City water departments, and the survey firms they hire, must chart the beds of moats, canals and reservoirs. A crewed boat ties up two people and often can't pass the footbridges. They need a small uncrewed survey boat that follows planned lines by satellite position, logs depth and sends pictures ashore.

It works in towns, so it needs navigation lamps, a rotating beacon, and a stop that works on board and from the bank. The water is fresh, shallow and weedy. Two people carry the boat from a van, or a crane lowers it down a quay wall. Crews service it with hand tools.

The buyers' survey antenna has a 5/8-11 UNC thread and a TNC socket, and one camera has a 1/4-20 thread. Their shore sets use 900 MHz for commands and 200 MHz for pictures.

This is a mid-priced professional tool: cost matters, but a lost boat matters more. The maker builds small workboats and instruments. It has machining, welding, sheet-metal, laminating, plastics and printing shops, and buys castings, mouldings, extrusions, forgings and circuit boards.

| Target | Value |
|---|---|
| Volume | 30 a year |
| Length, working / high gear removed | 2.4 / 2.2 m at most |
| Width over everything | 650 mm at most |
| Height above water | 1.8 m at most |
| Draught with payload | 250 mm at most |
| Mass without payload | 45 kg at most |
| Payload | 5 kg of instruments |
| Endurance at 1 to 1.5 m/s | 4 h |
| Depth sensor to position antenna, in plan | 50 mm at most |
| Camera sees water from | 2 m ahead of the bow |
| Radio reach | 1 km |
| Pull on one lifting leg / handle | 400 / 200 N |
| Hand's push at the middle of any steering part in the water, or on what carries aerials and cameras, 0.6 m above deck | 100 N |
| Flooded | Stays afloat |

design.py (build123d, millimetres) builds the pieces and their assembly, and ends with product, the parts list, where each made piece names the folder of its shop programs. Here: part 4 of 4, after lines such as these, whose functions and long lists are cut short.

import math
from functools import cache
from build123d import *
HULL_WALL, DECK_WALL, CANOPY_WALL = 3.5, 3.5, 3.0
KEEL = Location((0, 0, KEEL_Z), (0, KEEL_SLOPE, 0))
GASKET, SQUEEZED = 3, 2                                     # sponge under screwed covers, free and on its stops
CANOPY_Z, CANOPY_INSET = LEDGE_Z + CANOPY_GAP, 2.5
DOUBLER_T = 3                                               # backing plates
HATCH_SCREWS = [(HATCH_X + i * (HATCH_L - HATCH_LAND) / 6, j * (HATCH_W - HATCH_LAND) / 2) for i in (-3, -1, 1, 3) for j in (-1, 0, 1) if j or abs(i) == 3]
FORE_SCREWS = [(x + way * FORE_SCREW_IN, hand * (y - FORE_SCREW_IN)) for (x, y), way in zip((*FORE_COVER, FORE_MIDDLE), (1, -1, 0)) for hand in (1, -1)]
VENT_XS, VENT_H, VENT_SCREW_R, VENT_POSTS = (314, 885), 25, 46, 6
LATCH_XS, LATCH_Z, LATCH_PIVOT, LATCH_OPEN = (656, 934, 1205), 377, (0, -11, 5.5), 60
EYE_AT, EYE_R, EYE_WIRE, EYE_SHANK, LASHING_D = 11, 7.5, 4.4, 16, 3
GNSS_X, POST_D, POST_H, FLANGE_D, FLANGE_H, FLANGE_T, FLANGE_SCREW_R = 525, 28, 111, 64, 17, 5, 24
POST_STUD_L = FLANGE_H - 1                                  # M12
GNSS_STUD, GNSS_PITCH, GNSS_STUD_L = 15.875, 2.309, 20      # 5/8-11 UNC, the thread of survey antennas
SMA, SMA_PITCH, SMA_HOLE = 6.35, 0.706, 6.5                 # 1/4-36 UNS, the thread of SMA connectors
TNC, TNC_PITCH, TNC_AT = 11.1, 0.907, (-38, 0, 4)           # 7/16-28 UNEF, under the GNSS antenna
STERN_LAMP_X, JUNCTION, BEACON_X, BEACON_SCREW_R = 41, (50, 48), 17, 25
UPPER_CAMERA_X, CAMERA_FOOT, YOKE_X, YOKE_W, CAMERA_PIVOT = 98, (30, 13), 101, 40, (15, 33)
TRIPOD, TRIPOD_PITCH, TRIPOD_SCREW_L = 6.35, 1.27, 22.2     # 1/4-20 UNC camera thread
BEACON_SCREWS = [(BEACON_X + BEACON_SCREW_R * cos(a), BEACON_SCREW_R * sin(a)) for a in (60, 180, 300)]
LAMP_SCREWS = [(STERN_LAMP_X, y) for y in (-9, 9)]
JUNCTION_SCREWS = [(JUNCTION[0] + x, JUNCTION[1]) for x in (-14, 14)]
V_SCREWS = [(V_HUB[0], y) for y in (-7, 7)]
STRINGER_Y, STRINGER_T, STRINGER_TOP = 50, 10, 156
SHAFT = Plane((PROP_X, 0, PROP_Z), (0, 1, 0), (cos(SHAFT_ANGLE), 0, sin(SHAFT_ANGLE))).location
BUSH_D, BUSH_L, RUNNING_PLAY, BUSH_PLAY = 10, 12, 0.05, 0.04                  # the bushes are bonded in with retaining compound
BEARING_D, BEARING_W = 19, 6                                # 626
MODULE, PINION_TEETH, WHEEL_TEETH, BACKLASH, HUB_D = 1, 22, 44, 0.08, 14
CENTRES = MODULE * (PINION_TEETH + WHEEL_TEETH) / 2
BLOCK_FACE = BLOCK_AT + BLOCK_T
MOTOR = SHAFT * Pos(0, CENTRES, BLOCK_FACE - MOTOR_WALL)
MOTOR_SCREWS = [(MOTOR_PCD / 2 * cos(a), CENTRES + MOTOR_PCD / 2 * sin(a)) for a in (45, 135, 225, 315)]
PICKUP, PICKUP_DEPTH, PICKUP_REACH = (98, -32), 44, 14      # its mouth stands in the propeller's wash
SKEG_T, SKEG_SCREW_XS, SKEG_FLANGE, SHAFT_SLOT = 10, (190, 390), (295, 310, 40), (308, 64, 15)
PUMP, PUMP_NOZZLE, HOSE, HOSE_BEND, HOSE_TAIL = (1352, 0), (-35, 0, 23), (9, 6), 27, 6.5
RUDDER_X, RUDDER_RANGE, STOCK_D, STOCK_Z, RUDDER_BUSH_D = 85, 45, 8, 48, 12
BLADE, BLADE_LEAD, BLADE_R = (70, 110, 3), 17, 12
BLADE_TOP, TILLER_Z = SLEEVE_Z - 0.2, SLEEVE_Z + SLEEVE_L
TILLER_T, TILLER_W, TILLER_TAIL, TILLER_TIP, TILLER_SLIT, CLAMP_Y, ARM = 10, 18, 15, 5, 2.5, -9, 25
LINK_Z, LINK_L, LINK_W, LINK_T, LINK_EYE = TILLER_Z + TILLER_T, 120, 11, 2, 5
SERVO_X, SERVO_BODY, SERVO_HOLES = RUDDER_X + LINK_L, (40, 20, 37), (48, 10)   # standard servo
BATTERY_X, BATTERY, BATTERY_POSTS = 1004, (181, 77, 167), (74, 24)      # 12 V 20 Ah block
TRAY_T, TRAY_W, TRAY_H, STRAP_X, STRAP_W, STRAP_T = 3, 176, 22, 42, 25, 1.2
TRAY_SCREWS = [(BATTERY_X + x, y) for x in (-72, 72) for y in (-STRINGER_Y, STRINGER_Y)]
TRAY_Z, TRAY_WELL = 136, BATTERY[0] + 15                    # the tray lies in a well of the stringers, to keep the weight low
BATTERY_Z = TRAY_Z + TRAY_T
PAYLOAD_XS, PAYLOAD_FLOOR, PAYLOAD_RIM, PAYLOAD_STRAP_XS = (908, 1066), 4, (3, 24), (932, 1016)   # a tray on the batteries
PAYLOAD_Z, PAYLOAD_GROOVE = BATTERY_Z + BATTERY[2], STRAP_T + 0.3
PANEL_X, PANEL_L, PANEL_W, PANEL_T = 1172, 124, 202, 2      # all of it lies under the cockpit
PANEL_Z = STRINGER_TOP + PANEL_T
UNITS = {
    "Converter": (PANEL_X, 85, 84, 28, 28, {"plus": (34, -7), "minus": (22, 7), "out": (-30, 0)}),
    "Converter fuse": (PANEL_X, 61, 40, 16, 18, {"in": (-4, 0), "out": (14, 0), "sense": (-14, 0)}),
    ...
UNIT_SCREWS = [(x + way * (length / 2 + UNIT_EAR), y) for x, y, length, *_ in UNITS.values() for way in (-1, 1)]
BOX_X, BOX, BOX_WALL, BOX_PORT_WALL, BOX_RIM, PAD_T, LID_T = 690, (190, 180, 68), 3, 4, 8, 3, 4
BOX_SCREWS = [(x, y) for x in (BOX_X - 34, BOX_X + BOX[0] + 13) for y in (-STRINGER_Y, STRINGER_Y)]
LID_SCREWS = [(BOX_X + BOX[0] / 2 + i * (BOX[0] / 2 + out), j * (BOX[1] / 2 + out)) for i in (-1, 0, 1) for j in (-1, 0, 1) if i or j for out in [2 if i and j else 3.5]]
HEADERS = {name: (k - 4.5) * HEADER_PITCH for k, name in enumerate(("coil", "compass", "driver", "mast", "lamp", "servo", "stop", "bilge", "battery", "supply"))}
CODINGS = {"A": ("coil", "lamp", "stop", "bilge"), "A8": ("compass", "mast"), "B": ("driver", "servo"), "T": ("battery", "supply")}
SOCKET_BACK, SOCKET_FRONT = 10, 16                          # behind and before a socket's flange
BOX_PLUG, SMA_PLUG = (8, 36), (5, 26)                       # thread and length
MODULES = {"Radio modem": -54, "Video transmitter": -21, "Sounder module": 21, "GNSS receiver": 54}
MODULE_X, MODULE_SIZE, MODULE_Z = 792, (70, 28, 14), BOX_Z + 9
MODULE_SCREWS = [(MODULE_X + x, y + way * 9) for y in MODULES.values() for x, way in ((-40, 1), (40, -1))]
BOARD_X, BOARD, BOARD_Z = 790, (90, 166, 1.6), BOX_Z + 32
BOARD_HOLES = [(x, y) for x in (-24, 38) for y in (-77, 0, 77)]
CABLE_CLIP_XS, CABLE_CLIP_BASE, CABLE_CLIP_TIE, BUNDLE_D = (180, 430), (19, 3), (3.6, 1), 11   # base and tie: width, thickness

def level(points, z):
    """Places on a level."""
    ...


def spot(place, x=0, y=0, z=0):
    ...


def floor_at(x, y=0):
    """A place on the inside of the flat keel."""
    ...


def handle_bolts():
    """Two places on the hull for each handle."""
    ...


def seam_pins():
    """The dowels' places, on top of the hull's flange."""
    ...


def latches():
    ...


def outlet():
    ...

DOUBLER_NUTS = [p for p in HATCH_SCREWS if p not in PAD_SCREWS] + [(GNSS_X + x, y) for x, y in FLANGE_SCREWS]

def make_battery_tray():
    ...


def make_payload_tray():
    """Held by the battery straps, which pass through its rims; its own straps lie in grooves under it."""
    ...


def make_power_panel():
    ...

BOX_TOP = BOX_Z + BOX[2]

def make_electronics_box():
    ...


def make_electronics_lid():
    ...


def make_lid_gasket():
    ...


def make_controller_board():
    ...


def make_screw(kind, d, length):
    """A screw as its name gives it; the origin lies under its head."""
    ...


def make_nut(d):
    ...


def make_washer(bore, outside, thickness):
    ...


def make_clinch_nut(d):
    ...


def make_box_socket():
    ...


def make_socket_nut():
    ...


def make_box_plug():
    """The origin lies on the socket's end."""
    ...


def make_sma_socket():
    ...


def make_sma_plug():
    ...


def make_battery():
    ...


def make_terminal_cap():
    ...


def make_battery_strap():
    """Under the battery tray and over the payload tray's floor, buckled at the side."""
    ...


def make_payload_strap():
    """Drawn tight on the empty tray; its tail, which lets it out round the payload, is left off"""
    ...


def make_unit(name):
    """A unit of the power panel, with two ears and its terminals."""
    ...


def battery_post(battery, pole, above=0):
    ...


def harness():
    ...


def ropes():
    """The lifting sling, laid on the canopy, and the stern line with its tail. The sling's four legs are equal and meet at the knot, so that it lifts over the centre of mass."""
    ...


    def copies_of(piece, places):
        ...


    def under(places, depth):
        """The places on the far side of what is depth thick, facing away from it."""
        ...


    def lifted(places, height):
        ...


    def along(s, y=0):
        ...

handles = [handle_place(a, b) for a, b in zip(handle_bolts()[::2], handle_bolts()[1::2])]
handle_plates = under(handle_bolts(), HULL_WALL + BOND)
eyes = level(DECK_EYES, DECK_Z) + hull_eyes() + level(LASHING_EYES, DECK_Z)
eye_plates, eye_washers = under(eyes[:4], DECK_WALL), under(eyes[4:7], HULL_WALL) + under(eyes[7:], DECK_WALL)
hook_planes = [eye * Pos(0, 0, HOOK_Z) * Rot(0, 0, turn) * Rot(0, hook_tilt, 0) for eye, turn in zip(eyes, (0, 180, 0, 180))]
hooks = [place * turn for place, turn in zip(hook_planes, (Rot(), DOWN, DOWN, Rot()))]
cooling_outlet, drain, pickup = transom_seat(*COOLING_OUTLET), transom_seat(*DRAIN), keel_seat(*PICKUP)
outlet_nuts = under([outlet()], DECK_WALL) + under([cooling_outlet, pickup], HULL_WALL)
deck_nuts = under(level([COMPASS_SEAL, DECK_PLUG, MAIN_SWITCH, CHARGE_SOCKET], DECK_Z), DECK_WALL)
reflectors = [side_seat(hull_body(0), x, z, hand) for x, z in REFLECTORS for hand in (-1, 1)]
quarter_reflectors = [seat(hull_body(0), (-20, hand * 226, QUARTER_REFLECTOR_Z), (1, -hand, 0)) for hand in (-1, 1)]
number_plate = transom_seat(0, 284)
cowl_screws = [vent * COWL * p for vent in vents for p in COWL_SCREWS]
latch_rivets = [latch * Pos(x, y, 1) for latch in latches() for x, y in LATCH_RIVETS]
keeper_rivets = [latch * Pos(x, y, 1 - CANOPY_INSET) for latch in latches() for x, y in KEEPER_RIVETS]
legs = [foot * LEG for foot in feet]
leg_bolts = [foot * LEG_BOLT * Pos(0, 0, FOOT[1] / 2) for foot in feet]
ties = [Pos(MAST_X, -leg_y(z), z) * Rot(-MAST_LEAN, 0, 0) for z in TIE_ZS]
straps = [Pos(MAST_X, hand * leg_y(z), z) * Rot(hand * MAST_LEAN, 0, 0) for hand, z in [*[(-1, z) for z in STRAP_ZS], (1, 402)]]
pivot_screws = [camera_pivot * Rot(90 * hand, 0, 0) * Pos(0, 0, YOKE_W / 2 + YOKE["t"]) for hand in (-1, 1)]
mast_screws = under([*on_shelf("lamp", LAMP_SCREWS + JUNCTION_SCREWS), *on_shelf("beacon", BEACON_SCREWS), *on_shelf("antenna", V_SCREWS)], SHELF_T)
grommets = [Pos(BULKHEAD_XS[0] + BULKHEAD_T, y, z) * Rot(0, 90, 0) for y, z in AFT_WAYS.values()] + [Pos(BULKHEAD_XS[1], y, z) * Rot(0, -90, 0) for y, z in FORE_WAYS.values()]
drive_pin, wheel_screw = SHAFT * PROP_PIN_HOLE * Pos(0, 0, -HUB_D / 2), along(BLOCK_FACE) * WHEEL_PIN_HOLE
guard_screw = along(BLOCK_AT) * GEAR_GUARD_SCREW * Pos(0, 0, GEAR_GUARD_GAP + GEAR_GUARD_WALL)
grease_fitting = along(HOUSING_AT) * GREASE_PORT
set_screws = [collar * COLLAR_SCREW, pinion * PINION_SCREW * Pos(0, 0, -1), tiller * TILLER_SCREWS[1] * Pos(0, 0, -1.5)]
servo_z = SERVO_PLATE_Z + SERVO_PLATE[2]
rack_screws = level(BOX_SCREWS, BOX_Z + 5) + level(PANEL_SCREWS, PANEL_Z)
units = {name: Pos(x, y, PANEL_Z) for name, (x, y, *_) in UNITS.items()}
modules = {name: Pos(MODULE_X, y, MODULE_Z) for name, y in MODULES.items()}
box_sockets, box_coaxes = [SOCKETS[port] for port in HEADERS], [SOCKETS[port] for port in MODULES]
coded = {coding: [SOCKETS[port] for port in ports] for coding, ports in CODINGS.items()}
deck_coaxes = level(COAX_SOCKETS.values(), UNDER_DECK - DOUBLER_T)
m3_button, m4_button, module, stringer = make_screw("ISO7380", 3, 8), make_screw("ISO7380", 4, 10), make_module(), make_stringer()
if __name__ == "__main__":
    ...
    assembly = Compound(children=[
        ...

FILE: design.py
        Pos(BATTERY_X, 0, TRAY_Z) * Rot(0, 0, 90) * make_battery_tray(),  # Battery tray-1
        *copies_of(make_screw("WOOD", 4, 20), level(TRAY_SCREWS, BATTERY_Z - 0.1)),  # Tray screw
        *copies_of(make_battery(), [Pos(BATTERY_X, hand * (BATTERY[1] / 2 + 0.25), BATTERY_Z) for hand in (-1, 1)]),  # Battery
        *copies_of(make_terminal_cap(), [Pos(battery_post(battery, pole, -5)) for battery in (-1, 1) for pole in (-1, 1)]),  # Terminal cap
        *copies_of(make_battery_strap(), [Pos(BATTERY_X + x, 0, TRAY_Z) for x in (-STRAP_X, STRAP_X)]),  # Battery strap
        Pos(0, 0, PAYLOAD_Z) * make_payload_tray(),  # Payload tray-1
        *copies_of(make_payload_strap(), [Pos(x, 0, PAYLOAD_Z + PAYLOAD_GROOVE) for x in PAYLOAD_STRAP_XS]),  # Payload strap
        Pos(PANEL_X, 0, STRINGER_TOP) * make_power_panel(),  # Power panel-1
        *copies_of(make_clinch_nut(4), under(level(UNIT_SCREWS, PANEL_Z), PANEL_T)),  # Panel nut
        units["Fuse"] * make_unit("Fuse"),  # Fuse-1
        units["Contactor"] * make_unit("Contactor"),  # Contactor-1
        units["Minus bar"] * make_unit("Minus bar"),  # Minus bar-1
        units["Motor driver"] * make_unit("Motor driver"),  # Motor driver-1
        units["Converter"] * make_unit("Converter"),  # Converter-1
        units["Converter fuse"] * make_unit("Converter fuse"),  # Converter fuse-1
        *copies_of(make_screw("ISO7380", 4, 8), level(UNIT_SCREWS, PANEL_Z + 3)),  # Unit screw
        *copies_of(make_washer(4.5, 15, PAD_T), level(BOX_SCREWS, STRINGER_TOP)),  # Rubber mount
        Location() * make_electronics_box(),  # Electronics box-1
        *copies_of(make_box_socket(), coded["A"]),  # Box socket
        *copies_of(make_box_socket(), coded["A8"]),  # Box socket A8
        *copies_of(make_box_socket(), coded["B"]),  # Box socket B
        *copies_of(make_box_socket(), coded["T"]),  # Box socket T
        *copies_of(make_socket_nut(), lifted(box_sockets, BOX_PORT_WALL)),  # Socket nut
        *copies_of(make_box_plug(), lifted(coded["A"], SOCKET_FRONT)),  # Box plug
        *copies_of(make_box_plug(), lifted(coded["A8"], SOCKET_FRONT)),  # Box plug A8
        *copies_of(make_box_plug(), lifted(coded["B"], SOCKET_FRONT)),  # Box plug B
        *copies_of(make_box_plug(), lifted(coded["T"], SOCKET_FRONT)),  # Box plug T
        *copies_of(make_sma_socket(), box_coaxes + deck_coaxes),  # SMA socket
        *copies_of(make_nut(SMA), lifted(box_coaxes, BOX_PORT_WALL) + lifted(deck_coaxes, DOUBLER_T + DECK_WALL)),  # SMA nut
        *copies_of(make_sma_plug(), lifted(box_coaxes + deck_coaxes, SOCKET_FRONT)),  # SMA plug
        *copies_of(make_screw("TAPPING", 4.2, 25), rack_screws),  # Stringer screw
        modules["Radio modem"] * module,  # Radio modem-1
        modules["Video transmitter"] * module,  # Video transmitter-1
        modules["Sounder module"] * module,  # Sounder module-1
        modules["GNSS receiver"] * module,  # GNSS receiver-1
        *copies_of(make_screw("TAPPING", 2.9, 9.5), level(MODULE_SCREWS, MODULE_Z + 3)),  # Module screw
        Pos(BOARD_X, 0, BOARD_Z) * make_controller_board(),  # Controller board-1
        *copies_of(make_screw("TAPPING", 2.9, 9.5), [Pos(BOARD_X + x, y, BOARD_Z + BOARD[2]) for x, y in BOARD_HOLES]),  # Board screw
        Pos(0, 0, BOX_TOP) * make_lid_gasket(),  # Lid gasket-1
        Pos(0, 0, BOX_TOP + SQUEEZED) * make_electronics_lid(),  # Electronics lid-1
        *copies_of(make_screw("TAPPING", 3.5, 16), level(LID_SCREWS, BOX_TOP + SQUEEZED + LID_T)),  # Lid screw
    ])

    # ============================================================ Product
    def names(piece, count, first=1):
        return [f"{piece}-{k}" for k in range(first, first + count)]

    def made(name, material, finish, **more):
        return {name: {"folder": name.lower().replace(" ", "_"), "material": material, "finish": finish, **more}}

    def bought(name, finish, material, grams, *threads):
        return {"bought": name, "finish": finish, "material": material, "grams": grams, **({"threads": list(threads)} if threads else {})}

    def stainless(name):
        return {"bought": name, "material": "stainless steel 316", "finish": "stainless steel"}

    def thread(d, pitch, start, end, male=False):
        return {"male": male, "d": d, "pitch": pitch, "from": list(start), "to": list(end)}

    def tapped_from_below(points, d=4, pitch=0.7, depth=9):
        return [thread(d, pitch, (x, y, 0), (x, y, depth)) for x, y in points]

    def connector(socket, plug, kind):
        return {socket: bought(f"sealed panel socket M12x1, {kind}, with lead", BLACK, "PA6", 6, thread(12, 1, (0, 0, 0), (0, 0, SOCKET_FRONT), True)),
                plug: bought(f"sealed plug M12x1, {kind}", BLACK, "PA6", 9, thread(12, 1, (0, 0, -BOX_PLUG[0]), (0, 0, 0)))}

    def all_codings(piece):
        return [name for coding, ports in CODINGS.items() for name in names(piece if coding == "A" else f"{piece} {coding}", len(ports))]

    def put(copies, way=(0, 0, 1), travel=40):
        return {"put": [copies] if isinstance(copies, str) else copies, "from": list(way), "travel": travel}

    def each(piece, places, travel=30, first=1):
        """One step a copy, each along the z of its own place."""
        return [put(name, Plane(place).z_dir, travel) for name, place in zip(names(piece, len(places), first), places)]

    def group(name, steps, way=(0, 0, 1), travel=300):
        return [{"group": name, "steps": steps}, put(f"@{name}", way, travel)]

    def joined(copies, other, how):
        return [[copy, other, how] for copy in copies]

    UP, BELOW, PORT, AHEAD, ASTERN = (0, 0, 1), (0, 0, -1), (0, 1, 0), (1, 0, 0), (-1, 0, 0)
    UP_SHAFT = Plane(SHAFT).z_dir
    SILVER, HULL_GREY, WHITE, BLACK = "#aab2be paint", "#343a3c paint", "white paint", "black plastic"
    ALUMINIUM, SHEET, STEEL, BRASS = "aluminium 6061-T6", "aluminium 5052-H32", "stainless steel 316", "brass C360"
    BRUSHLESS = "brushless motor size 3670, 24 V 160 W, 6000 rpm, 0.25 N m, with Hall sensors and thermistor"
    SERVO = "waterproof metal-geared servo 6 V, 2.5 N m, with aluminium horn"
    LATCH, BEARING = "stainless adjustable over-centre draw latch, 50 mm", "sealed ball bearing 626-2RS, 6 x 19 x 6"
    BOW_LAMP, BEACON, V_ANTENNA = "bicolour LED navigation lamp 12 V 2 W", "rotating LED beacon 12 V 4 W", "V dipole antenna 200 MHz"
    HOOK, BUNG, MAST_PLUG = "stainless snap hook 4 x 45", "transom drain M16x1.5 with screw plug and O-ring", "sealed plug, 8 poles, coupling ring M24x1.5, with boot"
    shelves = ["Lamp shelf-1", "Beacon shelf-1", "Lower camera shelf-1", "Upper camera shelf-1", "Antenna shelf-1"]
    latch_joints = [f"latch {k}" for k in range(1, 7)]
    hoses = ["Bilge hose-1", "Inlet hose-1", "Discharge hose-1"]

    product = {
        "name": "Autonomous survey boat",
        "yearly": 30,
        "pieces": {
            **made("Hull", "ASA", HULL_GREY), **made("Deck", "ASA", SILVER), **made("Canopy", "ASA", SILVER), **made("Aft hatch", "ASA", SILVER),
            **made("Canopy gasket", "foam", "black foam"), **made("Hatch gasket", "foam", "black foam"), **made("Fore gasket", "foam", "black foam"), **made("Lid gasket", "foam", "black foam"),
            **made("Aft doubler", SHEET, "aluminium"), **made("Fore doubler", SHEET, "aluminium"), **made("Bow doubler", SHEET, "aluminium"),
            **made("Mast pad", SHEET, "aluminium"), **made("Eye plate", SHEET, "aluminium"), **made("Fore cover", "PA12", WHITE),
            **made("Handle plate", SHEET, "aluminium"), **made("Compass strip", SHEET, "aluminium"), **made("Aft lug", "PA12", "white plastic"), **made("Fore lug", "PA12", "white plastic"),
            **made("Vent base", "PA12", "white plastic"), **made("Vent cowl", STEEL, "polished stainless steel"),
            **made("Number plate", "ASA", "#d8cf8a plastic"), **made("Lamp screen", STEEL, "polished stainless steel"),
            **made("GNSS flange", ALUMINIUM, WHITE, threads=[thread(12, 1.75, (0, 0, FLANGE_H), (0, 0, 0))]),
            **made("GNSS post", ALUMINIUM, WHITE, threads=[thread(12, 1.75, (0, 0, -POST_STUD_L), (0, 0, -3), True), thread(GNSS_STUD, GNSS_PITCH, (0, 0, POST_H + 4), (0, 0, POST_H + GNSS_STUD_L), True)]),
            **made("Mast foot", ALUMINIUM, WHITE), **made("Mast leg", ALUMINIUM, WHITE), **made("Mast head", SHEET, WHITE),
            **made("Lamp shelf", SHEET, WHITE), **made("Beacon shelf", SHEET, WHITE), **made("Antenna shelf", SHEET, WHITE),
            **made("Lower camera shelf", SHEET, WHITE), **made("Upper camera shelf", SHEET, WHITE),
            **made("Camera yoke", STEEL, "stainless steel"), **made("Camera foot", ALUMINIUM, "aluminium"),
            **made("Aft bulkhead", "ASA", "white plastic"), **made("Fore bulkhead", "ASA", "white plastic"), **made("Stringer", "ASA", "white plastic"),
            **made("Side float", "foam", "#7fb2d8 foam"), **made("Aft float", "foam", "#7fb2d8 foam"), **made("Bow float", "foam", "#7fb2d8 foam"),
            **made("Skeg", "PA12", HULL_GREY), **made("Drive bed", "PA12", "white plastic"), **made("Steering bed", "PA12", "white plastic"),
            **made("Stern tube", BRASS, "brass"), **made("Seal housing", BRASS, "brass"), **made("Shaft bush", "phosphor bronze", "bronze"),
            **made("Propeller shaft", STEEL, "stainless steel"), **made("Thrust collar", "stainless steel 303", "stainless steel"),
            **made("Bearing block", ALUMINIUM, "aluminium"), **made("Bearing retainer", STEEL, "stainless steel"),
            **made("Pinion", "stainless steel 303", "stainless steel"), **made("Gear wheel", "acetal (POM)", "white plastic"), **made("Gear guard", "PA12", "#9a9da0 plastic"),
            **made("Rudder sleeve", BRASS, "brass"), **made("Rudder bush", "phosphor bronze", "bronze"),
            **made("Rudder stock", STEEL, "stainless steel"), **made("Rudder blade", STEEL, "stainless steel"),
            **made("Tiller", ALUMINIUM, "aluminium", threads=[thread(3, 0.5, (-TILLER_SLIT / 2, CLAMP_Y, TILLER_T / 2), (-TILLER_W / 2, CLAMP_Y, TILLER_T / 2))]),
            **made("Steering link", STEEL, "stainless steel"), **made("Link bush", BRASS, "brass"), **made("Servo plate", SHEET, "aluminium"),
            **made("Battery tray", SHEET, "aluminium"), **made("Power panel", SHEET, "aluminium"),
            **made("Electronics box", "PA12", "#9a9da0 plastic"), **made("Payload tray", "PA12", "#9a9da0 plastic"),
            **made("Electronics lid", "PC", "clear"), **made("Controller board", "FR4", "green"),

            "Edge trim": bought("EPDM edge trim, U profile for 8 mm", "black rubber", "rubber EPDM", 200),
            "Seam adhesive": bought("methacrylate resin adhesive with 1 mm spacer beads", "#c8cbcd plastic", "resin", 40),
            "Shaft potting": bought("epoxy resin, injected", "#c8b078 plastic", "resin", 13),
            "Latch base": bought(LATCH, "stainless steel", STEEL, 3.5),
            "Latch lever": bought(LATCH, "stainless steel", STEEL, 10),
            "Latch keeper": bought("stainless keeper for a draw latch", "stainless steel", STEEL, 3),
            "Handle": bought("rubber carry handle with a steel core and eyelets, 140 mm centres", "#7b8284 rubber", "rubber EPDM", 75),
            "Eye bolt": bought("stainless eye bolt M5x16", "stainless steel", STEEL, 9, thread(5, 0.8, (0, 0, 0), (0, 0, -EYE_SHANK), True)),
            "Sling hook": bought(HOOK, "stainless steel", STEEL, 7),
            "Hook gate": bought(HOOK, "stainless steel", STEEL, 0.6),
            "Reflector": bought("self-adhesive amber reflector 38 x 12", "#d06a10 plastic", "acrylic", 2),
            "Quarter reflector": bought("self-adhesive amber reflector 20 x 12", "#d06a10 plastic", "acrylic", 1),
            "Fender": bought("closed-cell foam sausage fender 46 x 500", "white foam", "foam", 150),
            "Lashing": bought("polyester cord 3 mm, tied in a loop", "#2a2c2e fabric", "fabric", 0.6),
            **dict.fromkeys(("Bilge outlet", "Cooling outlet"), bought("skin fitting M10 for hose of 6 mm bore", BLACK, "acetal (POM)", 3, thread(10, 1.5, (0, 0, 0), (0, 0, -13), True))),
            "Water pick-up": bought("stainless water pick-up M10 for hose of 6 mm bore", "stainless steel", STEEL, 20, thread(10, 1.5, (0, 0, 0), (0, 0, -13), True)),
            "Cooling jacket": bought("water jacket 40 long for a motor of 36 mm, with O-rings and two hose tails", "#2858b0 paint", ALUMINIUM, 35),
            "Drain socket": bought(BUNG, BLACK, "acetal (POM)", 4, thread(16, 1.5, (0, 0, 0), (0, 0, -14), True), thread(10, 1.5, (0, 0, 2.5), (0, 0, -14))),
            "Drain plug": bought(BUNG, BLACK, "acetal (POM)", 3, thread(10, 1.5, (0, 0, 2.5), (0, 0, -8), True)),
            "GNSS antenna": bought("GNSS survey antenna, 5/8-11 UNC, TNC", "white plastic", "ASA", 320, thread(GNSS_STUD, GNSS_PITCH, (0, 0, 0), (0, 0, GNSS_STUD_L + 2)),
                                   thread(TNC, TNC_PITCH, TNC_AT, spot(Pos(TNC_AT), z=9), True)),
            "Antenna plug": bought("TNC plug with boot", "#2c6c54 plastic", BRASS, 10, thread(TNC, TNC_PITCH, (0, 0, 7), (0, 0, 0))),
            "Deck seal": bought("deck cable seal M20x1.5 with split rubber insert", "white plastic", "PA6", 18, thread(20, 1.5, (0, 0, 0), (0, 0, -14), True)),
            "Deck plug": bought("blanking plug M20x1.5 with gasket", "white plastic", "PA6", 12, thread(20, 1.5, (0, 0, 0), (0, 0, -14), True)),
            "Mast socket": bought("sealed deck socket M16x1.5, 8 poles, with lead", "white plastic", "PA6", 20, thread(16, 1.5, (0, 0, 0), (0, 0, -16), True), thread(24, 1.5, (0, 0, 7), (0, 0, 14), True)),
            "Mast plug": bought(MAST_PLUG, "white plastic", "PA6", 12, thread(24, 1.5, (0, 0, 7), (0, 0, 14))),
            "Plug boot": bought(MAST_PLUG, "black rubber", "rubber EPDM", 4),
            **connector("Box socket", "Box plug", "A-coded, 5 poles, 4 A a pole"), **connector("Box socket A8", "Box plug A8", "A-coded, 8 poles, 2 A a pole"),
            **connector("Box socket B", "Box plug B", "B-coded, 5 poles, 4 A a pole"), **connector("Box socket T", "Box plug T", "T-coded, 4 poles, 12 A a pole"),
            "Socket nut": bought("panel nut M12x1", BLACK, "PA6", 0.5, thread(12, 1, (0, 0, 0), (0, 0, 3))),
            "SMA socket": bought("sealed SMA bulkhead socket with lead", "brass", BRASS, 5, thread(SMA, SMA_PITCH, (0, 0, 0), (0, 0, SOCKET_FRONT), True)),
            "SMA nut": bought("nut 1/4-36 UNS", "brass", BRASS, 0.5, thread(SMA, SMA_PITCH, (0, 0, 0), (0, 0, 2))),
            "SMA plug": bought("sealed SMA plug with boot", BLACK, BRASS, 3, thread(SMA, SMA_PITCH, (0, 0, -SMA_PLUG[0]), (0, 0, 0))),
            "Stop switch": bought("sealed toggle switch 24 V 10 A, M12 bush", BLACK, "PA6", 25, thread(12, 0.75, (0, 0, 0), (0, 0, 8), True)),
            "Switch boot": bought("sealing boot nut M12x0.75 for a toggle switch", "black rubber", "silicone", 4, thread(12, 0.75, (0, 0, 0), (0, 0, 5))),
            "Compass": bought("compass and attitude sensor 5 V 0.3 W in a sealed box", "white plastic", "PC", 280),
            "Bulkhead grommet": bought("rubber grommet, bore 18, hole 22, wall 4", "black rubber", "rubber EPDM", 2),
            "Bow lamp": bought(BOW_LAMP, "white plastic", "PC", 35),
            "Green lens": bought(BOW_LAMP, "#10e090 plastic", "PC", 8),
            "Red lens": bought(BOW_LAMP, "#e01810 plastic", "PC", 8),
            "Stern lamp": bought("white LED stern lamp 12 V 1 W", "white plastic", "PC", 30, *tapped_from_below([(0, y) for _, y in LAMP_SCREWS])),
            "Junction box": bought("sealed junction box, five ways", "#c8cbcd plastic", "PC", 35, *tapped_from_below([(x - JUNCTION[0], 0) for x, _ in JUNCTION_SCREWS])),
            "Beacon foot": bought(BEACON, "#303038 plastic", "ABS", 50, *tapped_from_below([(x - BEACON_X, y) for x, y in BEACON_SCREWS])),
            "Beacon base": bought(BEACON, "#d8d8d2 plastic", "ABS", 130),
            "Beacon globe": bought(BEACON, "#e01810 plastic", "PC", 70),
            "V antenna hub": bought(V_ANTENNA, BLACK, "ABS", 50, *tapped_from_below([(0, y) for _, y in V_SCREWS])),
            "V antenna rod": bought(V_ANTENNA, "aluminium", ALUMINIUM, 18),
            "V antenna tip": bought(V_ANTENNA, BLACK, "PVC", 1),
            "Lower camera": bought("sealed camera 12 V 2 W with hood", BLACK, ALUMINIUM, 110, *[thread(4, 0.7, (0, hand * YOKE_W / 2, 0), (0, hand * (YOKE_W / 2 - 9), 0)) for hand in (-1, 1)]),
            "Upper camera": bought("sealed camera 12 V 1.5 W", BLACK, ALUMINIUM, 85, *tapped_from_below([(0, 0)], TRIPOD, TRIPOD_PITCH, 8.5)),
            "Camera screw": bought("button head screw 1/4-20 x 7/8 in", "stainless steel", STEEL, 6, thread(TRIPOD, TRIPOD_PITCH, (0, 0, 0), (0, 0, -TRIPOD_SCREW_L), True)),
            "Whip antenna": bought("whip antenna 900 MHz, panel mount M12x1", "black rubber", "PVC", 60, thread(12, 1, (0, 0, 0), (0, 0, -16), True)),
            "Coax plug": bought("coax plug M12x1 with boot", "white plastic", "brass C360", 20, thread(12, 1, (0, 0, 0), (0, 0, -9))),
            "Cable tie": bought("cable tie 3.6 mm", BLACK, "PA6", 1),
            "Cable clip": bought("bond-on cable tie mount 19 x 19 with a 3.6 mm tie", BLACK, "PA6", 1.5),
            "Cable strap": bought("hook-and-loop cable strap 13 mm", "#d8901c fabric", "fabric", 1),
            "Propeller": bought("brass propeller 80 x 70, three blades", "brass", "brass CC754S", 75),
            "Motor stator": bought(BRUSHLESS, "black paint", ALUMINIUM, 230, *[thread(3, 0.5, (x, y - CENTRES, 0), (x, y - CENTRES, -6)) for x, y in MOTOR_SCREWS]),
            "Motor rotor": bought(BRUSHLESS, "steel", "stainless steel 420", 85),
            "Bearing outer ring": bought(BEARING, "steel", "stainless steel 420", 6),
            "Bearing inner ring": bought(BEARING, "steel", "stainless steel 420", 2),
            "Lip seal": bought("shaft lip seal 6 x 12 x 4 for 10 bar", "black rubber", "rubber NBR", 1),
            "Seal ring": bought("spiral retaining ring for a bore of 12", "stainless steel", "stainless spring steel 301", 0.1),
            "Drive pin": bought("slotted spring pin ISO 8752 2 x 14", "stainless steel", "stainless spring steel 301", 0.2),
            "Stock O-ring": {"bought": "ORING 8x1.5", "material": "rubber NBR"},
            "Grease fitting": bought("push-in fitting M5 for 4 mm tube", "brass", BRASS, 4, thread(5, 0.8, (0, 0, 0), (0, 0, -4), True)),
            "Grease nipple": bought("bulkhead grease nipple M6 with hose tail", "brass", BRASS, 4, thread(6, 1, (0, 0, 0), (0, 0, -6), True)),
            "Servo case": bought(SERVO, BLACK, "PA6", 62),
            "Servo output": bought(SERVO, "aluminium", ALUMINIUM, 8, thread(3, 0.5, (0, ARM, LINK_Z - servo_z), (0, ARM, LINK_Z - servo_z - 4))),
            "Transducer": bought("through-hull depth transducer 200 kHz, M20x1.5", BLACK, "PVC", 120, thread(20, 1.5, (0, 0, 0), (0, 0, 29), True)),
            **dict.fromkeys(("Transducer nut", "Deck seal nut"), bought("nylon back nut M20x1.5", BLACK, "PA6", 4, thread(20, 1.5, (0, 0, 0), (0, 0, 8)))),
            "Transducer gasket": bought("flat rubber gasket 20 x 44 x 2", "black rubber", "rubber EPDM", 3),
            "Bilge pump": bought("bilge pump 12 V 10 W with water sensor, non-return valve and clip-on strainer", "#2858b0 plastic", "ABS", 140),
            **{piece: {**bought("silicone hose 6 x 9", "clear", "silicone", grams), "tube": HOSE[0]} for piece, grams in (("Bilge hose", 46), ("Inlet hose", 12), ("Discharge hose", 13))},
            "Hose clip": bought("stainless ear clip 9 mm", "stainless steel", STEEL, 1),
            "Terminal cap": bought("rubber cap for a battery terminal", "black rubber", "rubber EPDM", 2),
            "Battery": bought("sealed lead battery 12 V 20 Ah", "#2a2c2e plastic", "ABS", 6000),
            "Battery strap": bought("webbing strap 25 mm with cam buckle", "#2858b0 fabric", "fabric", 45),
            "Payload strap": bought("webbing strap 25 mm with cam buckle", "#2a2c2e fabric", "fabric", 40),
            "Tray screw": bought("countersunk screw for plastics 4 x 20", "stainless steel", STEEL, 1.5, thread(4, -1.8, (0, 0, -2), (0, 0, -20), True)),
            "Fuse": bought("fuse 30 A in its holder", BLACK, "PA6", 40),
            "Converter fuse": bought("fuse 7.5 A in its holder", BLACK, "PA6", 20),
            "Charge socket": bought("sealed keyed charging socket 30 A with cap, M20x1.5", BLACK, "PA6", 35, thread(20, 1.5, (0, 0, 0), (0, 0, -18), True)),
            "Main switch": bought("sealed battery key switch 48 V 50 A, M20x1.5", "#b02018 plastic", "PA6", 70, thread(20, 1.5, (0, 0, 0), (0, 0, -18), True)),
            "Contactor": bought("contactor 24 V 40 A, normally open, coil 12 V 2 W", BLACK, "PA6", 90),
            "Minus bar": bought("covered bus bar 100 A, four studs", BLACK, "PA6", 45),
            "Motor driver": bought("reversing brushless motor driver 24 V 30 A, with thermistor input and servo supply 6 V 3 A", "aluminium", ALUMINIUM, 190),
            "Converter": bought("sealed converter 24 V to 12 V 8 A", "aluminium", ALUMINIUM, 140),
            "Radio modem": bought("radio modem 900 MHz 5 V 2 W", "aluminium", ALUMINIUM, 45),
            "Video transmitter": bought("two-channel video transmitter 12 V 3 W", "aluminium", ALUMINIUM, 45),
            "Sounder module": bought("echo sounder module 200 kHz 12 V 2 W", "aluminium", ALUMINIUM, 45),
            "GNSS receiver": bought("RTK GNSS receiver 5 V 0.7 W", "aluminium", ALUMINIUM, 45),
            "Rubber mount": bought("rubber washer 4.5 x 15 x 3", "black rubber", "rubber EPDM", 1),
            "Eye washer": bought("large washer ISO 7093 M5", "stainless steel", STEEL, 1.5),
            "Hatch spacer": bought("spacer 5.3 x 10 x 2", "stainless steel", STEEL, 1),
            "Hatch washer": {"bought": "NYLON M5"},
            "Cover washer": {"bought": "NYLON M4"},
            "Gland": {"bought": "GLAND M12", "finish": "#d8dadc plastic"},
            "Latch rivet": {"bought": "RIVET 3x4.5", "material": SHEET, "finish": "aluminium"},
            "Keeper rivet": {"bought": "RIVET 3x4", "material": SHEET, "finish": "aluminium"},
            **{piece: stainless(name) for name, pieces in {
                "CLINCH M4": ("Cover nut", "Bow nut", "Panel nut", "Compass nut"), "CLINCH M5": ("Doubler nut",), "CLINCH M6": ("Handle nut",), "ISO2338 3x8": ("Seam pin",), "ISO4026 M3x4": ("Set screw",),
                "ISO4762 M3x8": ("Motor screw",), "ISO4762 M3x16": ("Tiller screw", "Wheel screw"), "ISO4762 M4x8": ("Pivot screw",), "ISO4762 M4x20": ("Lamp screw",),
                "ISO4762 M4x25": ("Block screw",), "ISO4762 M4x90": ("Compass screw",), "ISO4762 M5x20": ("Foot screw",),
                "ISO7380 M3x8": ("Guard screw", "Servo screw", "Link screw"), "ISO7380 M4x8": ("Shelf screw", "Unit screw"),
                "ISO7380 M4x10": ("Yoke screw",), "ISO7380 M4x12": ("Screen screw",), "ISO7380 M4x20": ("Cover screw",), "ISO7380 M5x16": ("Flange screw",),
                "ISO7380 M5x25": ("Hatch screw",), "ISO7380 M5x40": ("Leg bolt",), "ISO7380 M6x20": ("Handle bolt",),
                "TAPPING 2.9x9.5": ("Cowl screw", "Module screw", "Board screw"), "TAPPING 3.5x16": ("Vent screw", "Lid screw"), "TAPPING 4.2x16": ("Plate screw",),
                "TAPPING 4.2x19": ("Skeg screw",), "TAPPING 4.2x25": ("Stringer screw",),
                "ISO10511 M4": ("Yoke nut",), "ISO7040 M5": ("Eye nut", "Leg nut", "Propeller nut"),
                "ISO4035 M10": ("Outlet nut",), "ISO4035 M12x1": ("Whip nut",), "ISO4035 M12x1.5": ("Gland nut",), "ISO4035 M16x1.5": ("Mast socket nut", "Drain nut"),
            }.items() for piece in pieces},
        },
        "bodies": {
            "hull": [],
            # The bearings are slip fits: the outer rings lie between spigot and retainer, the inner ones between collar and wheel
            "propeller": ["Propeller shaft-1", "Propeller-1", "Propeller nut-1", "Gear wheel-1", "Thrust collar-1", "Set screw-1", "Drive pin-1", "Wheel screw-1", *names("Bearing inner ring", 2)],
            "rotor": ["Motor rotor-1", "Pinion-1", "Set screw-2"],
            "rudder": ["Rudder stock-1", "Rudder blade-1", "Tiller-1", "Tiller screw-1", "Set screw-3", "Link bush-1", "Link screw-1"],
            "horn": ["Servo output-1", "Link bush-2", "Link screw-2"],
            "link": ["Steering link-1"],
            "canopy": ["Canopy-1", "Aft lug-1", "Fore lug-1", "Vent base-2", "Vent cowl-2", *names("Cowl screw", 6, 7), *names("Vent screw", 3, 4), *names("Latch keeper", 6), *names("Keeper rivet", 12)],
            **{joint: [lever] for joint, lever in zip(latch_joints, names("Latch lever", 6))},
        },
        # Fittings, screws and rivets that pass through hull, deck or canopy are bedded on sealant, and the screws of drive, steering,
        # mast and GNSS post that go into metal are set with threadlocker; neither film is drawn or listed
        "joins": [
            *joined(["Hull-1", "Deck-1"], "Seam adhesive-1", "glue"),
            *joined(["Edge trim-1", "Canopy gasket-1", "Aft doubler-1", "Fore doubler-1", "Bow doubler-1", *names("Compass strip", 2), "Aft bulkhead-1", "Fore bulkhead-1"], "Deck-1", "glue"),
            *joined(names("Mast pad", 2) + names("Cable clip", len(CABLE_CLIP_XS)), "Aft doubler-1", "glue"), *joined(["Aft lug-1", "Fore lug-1"], "Canopy-1", "glue"),
            # Only the pump's strainer is bonded, and the pump unclips from it; the two are one piece here
            *joined(["Aft bulkhead-1", "Fore bulkhead-1", *names("Stringer", 2), "Skeg-1", "Drive bed-1", "Steering bed-1", "Bilge pump-1", "Number plate-1",
                     *names("Reflector", 4), *names("Quarter reflector", 2), *names("Handle plate", 8)], "Hull-1", "glue"),
            *joined(["Bow float-1", *names("Side float", 2)], "Fore bulkhead-1", "glue"), *joined(names("Side float", 2) + names("Aft float", 2), "Aft bulkhead-1", "glue"),
            # The fender is lashed at both ends, and contact adhesive keeps its middle from riding down the stem
            ["Fender-1", "Edge trim-1", "glue"], *joined(names("Lashing", 2), "Fender-1", "tie"), ["Lashing-1", "Eye bolt-5", "tie"], ["Lashing-2", "Eye bolt-6", "tie"],
            *joined(names("Doubler nut", len(DOUBLER_NUTS)), "Aft doubler-1", "press"), *joined(names("Cover nut", len(FORE_SCREWS)), "Fore doubler-1", "press"),
            *joined(names("Bow nut", 4), "Bow doubler-1", "press"), *joined(names("Panel nut", len(UNIT_SCREWS)), "Power panel-1", "press"),
            *[[f"Handle nut-{k}", f"Handle plate-{k}", "press"] for k in range(1, 9)], *joined(names("Compass nut", 2), "Compass strip-1", "press"), *joined(names("Compass nut", 2, 3), "Compass strip-2", "press"),
            *[join for k, name in enumerate(hoses) for join in joined(names("Hose clip", 2, 2 * k + 1), name, "clamp")],
            ["Cooling jacket-1", "Motor stator-1", "press"], *joined(names("Terminal cap", 2), "Battery-1", "press"), *joined(names("Terminal cap", 2, 3), "Battery-2", "press"),
            # The mast is TIG welded; its legs are bedded in epoxy as well as bolted, so that they can't rock in the feet
            *[[f"Mast leg-{k}", f"Mast foot-{k}", "glue"] for k in (1, 2)],
            *[[shelf_copy, leg, "weld"] for shelf_copy in [*shelves, "Mast head-1"] for leg in names("Mast leg", 2)],
            # Ties are ratcheted and straps close by hook and loop
            *joined(names("Cable tie", len(ties)) + names("Cable strap", 3), "Mast leg-1", "tie"), ["Cable strap-4", "Mast leg-2", "tie"],
            ["Stern tube-1", "Skeg-1", "glue"], *joined(["Stern tube-1", "Seal housing-1", "Skeg-1", "Drive bed-1"], "Shaft potting-1", "glue"), ["Seal housing-1", "Stern tube-1", "solder"],
            ["Shaft bush-1", "Stern tube-1", "glue"], ["Lip seal-1", "Seal housing-1", "press"], ["Drive pin-1", "Propeller shaft-1", "press"],
            ["Rudder sleeve-1", "Steering bed-1", "glue"], ["Rudder sleeve-1", "Hull-1", "glue"], *joined(names("Rudder bush", 2), "Rudder sleeve-1", "glue"),
            ["Rudder blade-1", "Rudder stock-1", "weld"], ["Tiller-1", "Rudder stock-1", "clamp"],
        ],
        "joints": [
            {"name": "propeller", "type": "hinge", "on": "hull", "moves": "propeller", "at": spot(along(BLOCK_FACE - BEARING_W)), "axis": UP_SHAFT},
            {"name": "motor", "type": "hinge", "on": "hull", "moves": "rotor", "at": spot(MOTOR), "axis": UP_SHAFT},
            {"name": "servo", "type": "hinge", "on": "hull", "moves": "horn", "at": [SERVO_X, 0, servo_z + 5], "axis": UP, "range": [-RUDDER_RANGE, RUDDER_RANGE]},
            {"name": "link", "type": "hinge", "on": "horn", "moves": "link", "at": [SERVO_X, ARM, LINK_Z + 1], "axis": UP},
            {"name": "rudder", "type": "hinge", "on": "hull", "moves": "rudder", "at": [RUDDER_X, 0, TILLER_Z - BUSH_L / 2], "axis": UP},
            # Each latch pulls by its own draw link, which goes over centre; lever and link are one hinged piece here
            *[{"name": joint, "type": "hinge", "on": "hull", "moves": joint, "at": spot(latch, *LATCH_PIVOT), "axis": Plane(latch).x_dir, "range": [0, LATCH_OPEN],
               "holds_by": [f"Latch lever-{k}", f"Latch base-{k}"]} for k, (joint, latch) in enumerate(zip(latch_joints, latches()), 1)],
            {"name": "canopy", "type": "slide", "on": "hull", "moves": "canopy", "at": [VENT_XS[1], 0, CANOPY_Z], "axis": UP, "range": [0, 60], "comes_out": True, "lifts_off": True,
             "after": {joint: LATCH_OPEN for joint in latch_joints}},
        ],
        "loops": [{"between": ["link", "rudder"], "at": [RUDDER_X, ARM, LINK_Z + 1], "axis": UP}],
        "couples": [{"follows": "motor", "drive": "propeller", "ratio": -WHEEL_TEETH / PINION_TEETH, "between": ["Pinion-1", "Gear wheel-1"]}],
        "drives": [
            {"joint": "propeller", "by": ["Motor stator-1", "Motor rotor-1"], "rated": 0.48, "peak": 0.95, "speed": 18000},
            {"joint": "servo", "by": ["Servo case-1", "Servo output-1"], "rated": 1, "peak": 2.5, "speed": 200},
        ],
        "tools": [{"on": "Payload tray-1", "at": [sum(PAYLOAD_XS) / 2, 0, PAYLOAD_Z + PAYLOAD_FLOOR], "payload_kg": 5}],
        # It floats within 0.6 degrees of level, with a metacentric height of about 65 mm (near 60 with the payload); ashore it lies in a cradle
        "balances": True,
        # Supply rails
        #   24 V 30 A   two batteries in series, fuse, key switch on deck; minus bar. Feeds the motor driver through the contactor, and converter
        #               and battery line (battery cable, J14) through a fuse of 7.5 A. The charge socket on deck lies between fuse and key switch.
        #   12 V 8 A    converter, supply cable, J8. Each branch has a self-resetting fuse on the board: F3 mast, F4 pump, F5 bow lamp, F6 stop and coil, F7 video and sounder.
        #   6 V 3 A     motor driver, behind the contactor; by J2 and J5 to the servo.
        #   5 V 1 A     step-down module on the board, fed from the battery line (F1) or else from 12 V (F2): controller, radio modem, GNSS receiver and compass (F8).
        # Loads and sensors
        #   Motor, 8 A, 16 A peak, its Hall sensors and its thermistor: motor driver, motor cable. The driver takes its pulses from J2 (driver cable).
        #   Servo and its potentiometer: J5, servo cable. Neither drive has a brake.
        #   Contactor coil: J7, coil cable. It is fed through the stop switch (J6, stop cable) and held by Q1, so that either cuts motor and servo.
        #   After a stop, Q1 stays off until the boat is armed again from the shore. Battery voltage: J14.
        #   Beacon (Q3), stern lamp (Q4) and both cameras: J3, deck socket, trunk cable, junction box. Bow lamp: J13, lamp cable.
        #   Bilge pump (Q2) and its water sensor: J4, bilge cable. Compass: J1, compass cable.
        #   Radio modem J9, video transmitter J10, sounder module J11, GNSS receiver J12; each has its coax to its antenna or transducer.
        # Plugs at the board: JST VH on the supply lead, PH on the compass, stop and radio leads, XH on the others. Leads in the box have 10 mm of slack at most
        # Pins at the box's wall. Each socket and lead has only its own pins wired, so that a lead in another socket of its coding does no harm
        #   T    supply: 1 12 V, 3 and 4 ground. Battery line: 2 24 V, 3 and 4 ground.
        #   A    stop: 1 12 V, 2 armed. Coil: 2 armed, 4 switched return. Lamp: 1 12 V, 3 ground. Bilge: 1 12 V, 3 ground, 4 switched return, 5 water.
        #   B    driver: 1 6 V, 2 tacho, 3 ground, 4 throttle. Servo: 1 6 V, 3 ground, 5 helm.
        #   A8   mast: 1 12 V, 3 ground, 4 beacon, 5 stern lamp, 6 and 7 video. Compass: 2 5 V, 3 ground, 7 SDA, 8 SCL.
        "cables": harness() + ropes(),
        "order": [
            # Hull, beds and through-hull fittings
            put("Hull-1"), put("Skeg-1", BELOW),
            put("Drive bed-1", UP, 300), *each("Skeg screw", [floor_at(x) for x in SKEG_SCREW_XS]),
            *group("stern tube", [put("Stern tube-1"), put("Seal housing-1", UP_SHAFT), put("Shaft bush-1", -UP_SHAFT), put("Lip seal-1", UP_SHAFT),
                                  {"put": ["Seal ring-1"], "in_place": "wound"}, *each("Grease fitting", [grease_fitting])], UP_SHAFT, 270),
            {"put": ["Shaft potting-1"], "in_place": "poured"},
            put("Steering bed-1", UP, 300),
            *group("rudder sleeve", [put("Rudder sleeve-1"), put("Stock O-ring-1"), put("Rudder bush-2"), put("Rudder bush-1", BELOW)]),
            put(["Drain socket-1", "Drain plug-1"], Plane(drain).z_dir), *each("Drain nut", under([drain], 0), 20),
            # Drive: the gear head goes on the housing's spigot, and comes off it again through the hatchway
            put("Thrust collar-1", UP_SHAFT),
            {"group": "gear head", "steps": [put("Bearing block-1"), put(["Motor stator-1", "Motor rotor-1"], -UP_SHAFT), put(names("Motor screw", 4), UP_SHAFT),
                                             put("Cooling jacket-1", -UP_SHAFT, 50), put("Pinion-1", UP_SHAFT), *each("Set screw", set_screws[1:2], first=2)]},
            {"put": ["@gear head"], "path": [UP_SHAFT * 5, [0, 0, 300]]},
            *[put([f"Bearing outer ring-{k}", f"Bearing inner ring-{k}"], UP_SHAFT) for k in (1, 2)], put("Bearing retainer-1", UP_SHAFT), put(names("Block screw", 2), UP_SHAFT),

            *group("shaft", [put("Propeller shaft-1"), *each("Drive pin", [drive_pin]), put("Propeller-1", -UP_SHAFT), put("Propeller nut-1", -UP_SHAFT)], -UP_SHAFT, 350),
            put("Gear wheel-1", UP_SHAFT, 35), *each("Wheel screw", [wheel_screw]), *each("Set screw", set_screws[:1]),
            put("Gear guard-1", UP_SHAFT, 50), *each("Guard screw", [guard_screw], 15),
            *each("Water pick-up", [pickup]), *each("Cooling outlet", [cooling_outlet]), *each("Outlet nut", outlet_nuts[1:], first=2),
            put("Transducer gasket-1", -Plane(KEEL).z_dir), put("Transducer-1", -Plane(KEEL).z_dir), *each("Transducer nut", [KEEL]), put("Bilge pump-1", UP, 300),
            # Steering
            *group("rudder", [put("Rudder stock-1"), put("Rudder blade-1", BELOW, 90)], BELOW, 110),
            put("Tiller-1"), put("Tiller screw-1", AHEAD, 25), put("Set screw-3", AHEAD, 15),
            put("Servo plate-1"), put(names("Plate screw", 4)), put("Grease nipple-1"), put(["Servo case-1", "Servo output-1"]), put(names("Servo screw", 4)),
            put("Steering link-1"), put(names("Link bush", 2)), put(names("Link screw", 2)),
            # Hull fittings, frames and foam
            *[step for k, place in enumerate(handle_plates, 1)
              for step in group(f"handle plate {k}", [put(f"Handle plate-{k}"), put(f"Handle nut-{k}", Plane(place).z_dir)], Plane(place).z_dir, 30)],
            *each("Handle", handles), *each("Handle bolt", handle_bolts()),
            *each("Eye bolt", eyes[4:7], first=5), *each("Eye washer", eye_washers[:3]), *each("Eye nut", eye_washers[:3], first=5),
            *each("Reflector", reflectors), *each("Quarter reflector", quarter_reflectors), *each("Number plate", [number_plate]),
            put(names("Stringer", 2), UP, 300), put(["Aft bulkhead-1", "Fore bulkhead-1"], UP, 300), put([*names("Aft float", 2), *names("Side float", 2), "Bow float-1"], UP, 200),
            *each("Bulkhead grommet", grommets),
            # Electrics
            *group("power panel", [put("Power panel-1"), put(names("Panel nut", len(UNIT_SCREWS)), BELOW), put([f"{name}-1" for name in UNITS]), put(names("Unit screw", len(UNIT_SCREWS)))]),
            put(names("Rubber mount", 4)),
            *group("electronics", [put("Electronics box-1"), put(all_codings("Box socket") + names("SMA socket", len(MODULES)), AHEAD, 25),
                                   put(names("Socket nut", len(HEADERS)) + names("SMA nut", len(MODULES)), ASTERN, 20), put([f"{name}-1" for name in MODULES], UP, 70), put(names("Module screw", 8), UP, 70),
                                   put("Controller board-1"), put(names("Board screw", 6)), put("Lid gasket-1"), put("Electronics lid-1"), put(names("Lid screw", 8))]),
            put(names("Stringer screw", 8)), put(all_codings("Box plug") + names("SMA plug", len(MODULES)), ASTERN, 15),
            put("Battery tray-1", UP, 200), put(names("Tray screw", 4)), put(names("Battery", 2), UP, 200), put(names("Terminal cap", 4)),
            # The straps are buckled
            *group("payload tray", [put("Payload tray-1"), {"put": names("Payload strap", 2), "in_place": "tied"}], UP, 60), {"put": names("Battery strap", 2), "in_place": "tied"},
            # The dowels are pushed in through the wet adhesive, and later shut in by the trim. The deck is fitted out, then set on them
            {"put": ["Seam adhesive-1"], "in_place": "poured"}, put(names("Seam pin", len(seam_pins()))),
            *group("deck", [
                put("Deck-1"),
                *group("aft doubler", [put("Aft doubler-1"), put(names("Doubler nut", len(DOUBLER_NUTS)), BELOW), put(names("Mast pad", 2), BELOW)], BELOW, 80),
                *group("fore doubler", [put("Fore doubler-1"), put(names("Cover nut", len(FORE_SCREWS)), BELOW)], BELOW, 80),
                *group("bow doubler", [put("Bow doubler-1"), put(names("Bow nut", 4), BELOW)], BELOW, 80),
                *[step for k in (1, 2) for step in group(f"compass strip {k}", [put(f"Compass strip-{k}"), put(names("Compass nut", 2, 2 * k - 1), BELOW)], BELOW, 80)],
                *[put([f"Latch base-{k}", f"Latch lever-{k}"], Plane(latch).z_dir, 20) for k, latch in enumerate(latches(), 1)], *each("Latch rivet", latch_rivets),
                put(names("Eye bolt", 4) + names("Eye bolt", 2, 8)), put(names("Eye plate", 4) + names("Eye washer", 2, 4), BELOW), put(names("Eye nut", 4) + names("Eye nut", 2, 8), BELOW),
                *each("Bilge outlet", [outlet()]), *each("Outlet nut", outlet_nuts[:1]), put("Gland-1"), put("Gland nut-1", BELOW),
                put(["Mast socket-1", "Deck seal-1", "Deck plug-1", "Main switch-1", "Charge socket-1"]), put(["Mast socket nut-1", *names("Deck seal nut", len(deck_nuts))], BELOW),
                put(names("SMA socket", 2, len(MODULES) + 1), BELOW), put(names("SMA nut", 2, len(MODULES) + 1)), put("Stop switch-1", BELOW), put("Switch boot-1"),
                put("Compass-1"), put(names("Compass screw", 4), UP, 100), put(["Bow lamp-1", "Green lens-1", "Red lens-1"]), put(names("Lamp screw", 2), UP, 50),
                put("Lamp screen-1"), put(names("Screen screw", 2))], UP, 100),
            # The mast's leads are tied up through the hatchway
            put(names("Cable clip", len(CABLE_CLIP_XS)), PORT, 50),
            # Each hose is led in through the hatchway with its clips on it, and pushed onto both tails
            *[step for k, name in enumerate(hoses) for step in ({"put": [name], "in_place": "threaded"}, {"put": names("Hose clip", 2, 2 * k + 1), "along": name})],
            # The trim is pushed on length by length round the flange
            {"put": ["Edge trim-1"], "in_place": "wound"}, put("Fender-1", AHEAD, 250), {"put": names("Lashing", 2), "in_place": "tied"},
            # Covers
            put(["Hatch gasket-1", "Fore gasket-1", "Canopy gasket-1"]), put(names("Hatch spacer", len(HATCH_SCREWS))),
            put("Fore cover-1"), put(names("Cover washer", len(FORE_SCREWS))), put(names("Cover screw", len(FORE_SCREWS))),
            *group("hatch", [put("Aft hatch-1"), put("Vent base-1"), put(names("Vent screw", 3), BELOW), put("Vent cowl-1"), *each("Cowl screw", cowl_screws[:6], 15)], UP, 60),
            put(names("Hatch washer", len(HATCH_SCREWS))), put(names("Hatch screw", len(HATCH_SCREWS)), UP, 100),
            {"group": "canopy", "steps": [put("Canopy-1"), put(["Aft lug-1", "Fore lug-1"], BELOW, 80), put("Vent base-2"), put(names("Vent screw", 3, 4), BELOW), put("Vent cowl-2"), *each("Cowl screw", cowl_screws[6:], 15, 7),
                                          *each("Latch keeper", latches()), *each("Keeper rivet", keeper_rivets)]},
            {**put("@canopy", UP, 60), "aside": {lever: Plane(latch).z_dir * 14 for lever, latch in zip(names("Latch lever", 6), latches())}},
            put("GNSS flange-1"), put(names("Flange screw", 3)), put("GNSS post-1"), put("GNSS antenna-1"), put("Antenna plug-1", BELOW, 15),
            # Each hook goes into its eye with the gate open, and the gate springs shut
            *[{"put": [name], "path": [Plane(hook).y_dir * -16, [0, 0, 40]]} for name, hook in zip(names("Sling hook", 4), hooks)], *each("Hook gate", hook_planes, 20),
            # The mast is welded, coated, equipped and wired on a bench; it comes off again by four screws and three plugs
            *group("mast", [
                put("Mast leg-1"), *[put(name, PORT) for name in shelves], put("Mast leg-2", PORT), put("Mast head-1"),
                *each("Mast foot", under(legs, 0)), *each("Leg bolt", leg_bolts, 45), *each("Leg nut", under(leg_bolts, 0), 15),
                put("Stern lamp-1", ASTERN, 60), put("Junction box-1", ASTERN, 60), put(["Beacon foot-1", "Beacon base-1", "Beacon globe-1"], ASTERN, 100),
                put(["V antenna hub-1", *names("V antenna rod", 2), *names("V antenna tip", 2)], ASTERN, 60), put(names("Shelf screw", len(mast_screws)), BELOW, 15),
                put("Camera yoke-1"), put(names("Yoke screw", 2)), put(names("Yoke nut", 2), BELOW), put("Lower camera-1", AHEAD, 70), *each("Pivot screw", pivot_screws, 12),
                put("Camera foot-1"), put("Upper camera-1"), put("Camera screw-1", BELOW), put("Whip antenna-1"), put("Whip nut-1", BELOW), put("Coax plug-1", BELOW),
                {"put": names("Cable tie", len(ties)) + names("Cable strap", len(straps)), "in_place": "tied"}], UP, 60),
            put(names("Foot screw", 4)), put(["Mast plug-1", "Plug boot-1"], UP, 20), put(names("SMA plug", 2, len(MODULES) + 1), UP, 15),
        ],
        "show": [
            {"light": True, "seconds": 0.5},
            {"move": {"propeller": 1080}, "seconds": 1.2, "steady": True},
            {"move": {"propeller": 2160, "servo": RUDDER_RANGE}, "seconds": 1.2, "steady": True},
            {"move": {"propeller": 3600, "servo": -RUDDER_RANGE}, "seconds": 1.6, "steady": True},
            {"move": {"propeller": 4320, "servo": 0}, "seconds": 0.8, "steady": True},
            {"move": {"propeller": 3600}, "seconds": 0.8},
        ],
        # The mass is an estimate from boats of this length. The watts are those of full speed, the hours those of survey speed, which takes 70 W.
        "spec": {
            "grams": 33000, "volts": 24, "watts": 220, "run_hours": 4,
            "flows": [{"of": "water", "bar": 0.3, "in": spot(floor_at(*PUMP), 22, 0, 4), "out": spot(outlet()), "bore": 5},
                      {"of": "water", "bar": 0.05, "in": spot(pickup, PICKUP_REACH - 2, 0, PICKUP_DEPTH), "out": spot(cooling_outlet), "bore": 2}],
            # A snatch on one leg of the sling and on one handle, a hand on the mast and on the rudder, full thrust, and both drives at their peak
            "loads": [
                {"on": "Eye bolt-1", "newtons": 400, "way": UP}, {"on": "Handle-1", "newtons": 200, "way": UP},
                {"on": "Antenna shelf-1", "newtons": 100, "way": AHEAD}, {"on": "Rudder blade-1", "newtons": 100, "way": PORT, "at": [RUDDER_X - 18, 0, BLADE_TOP - BLADE[1] / 2]},
                {"on": "Propeller-1", "newtons": 40, "way": UP_SHAFT}, {"joint": "propeller", "newton_metres": 0.95}, {"joint": "servo", "newton_metres": 2.5},
            ],
        },
    }
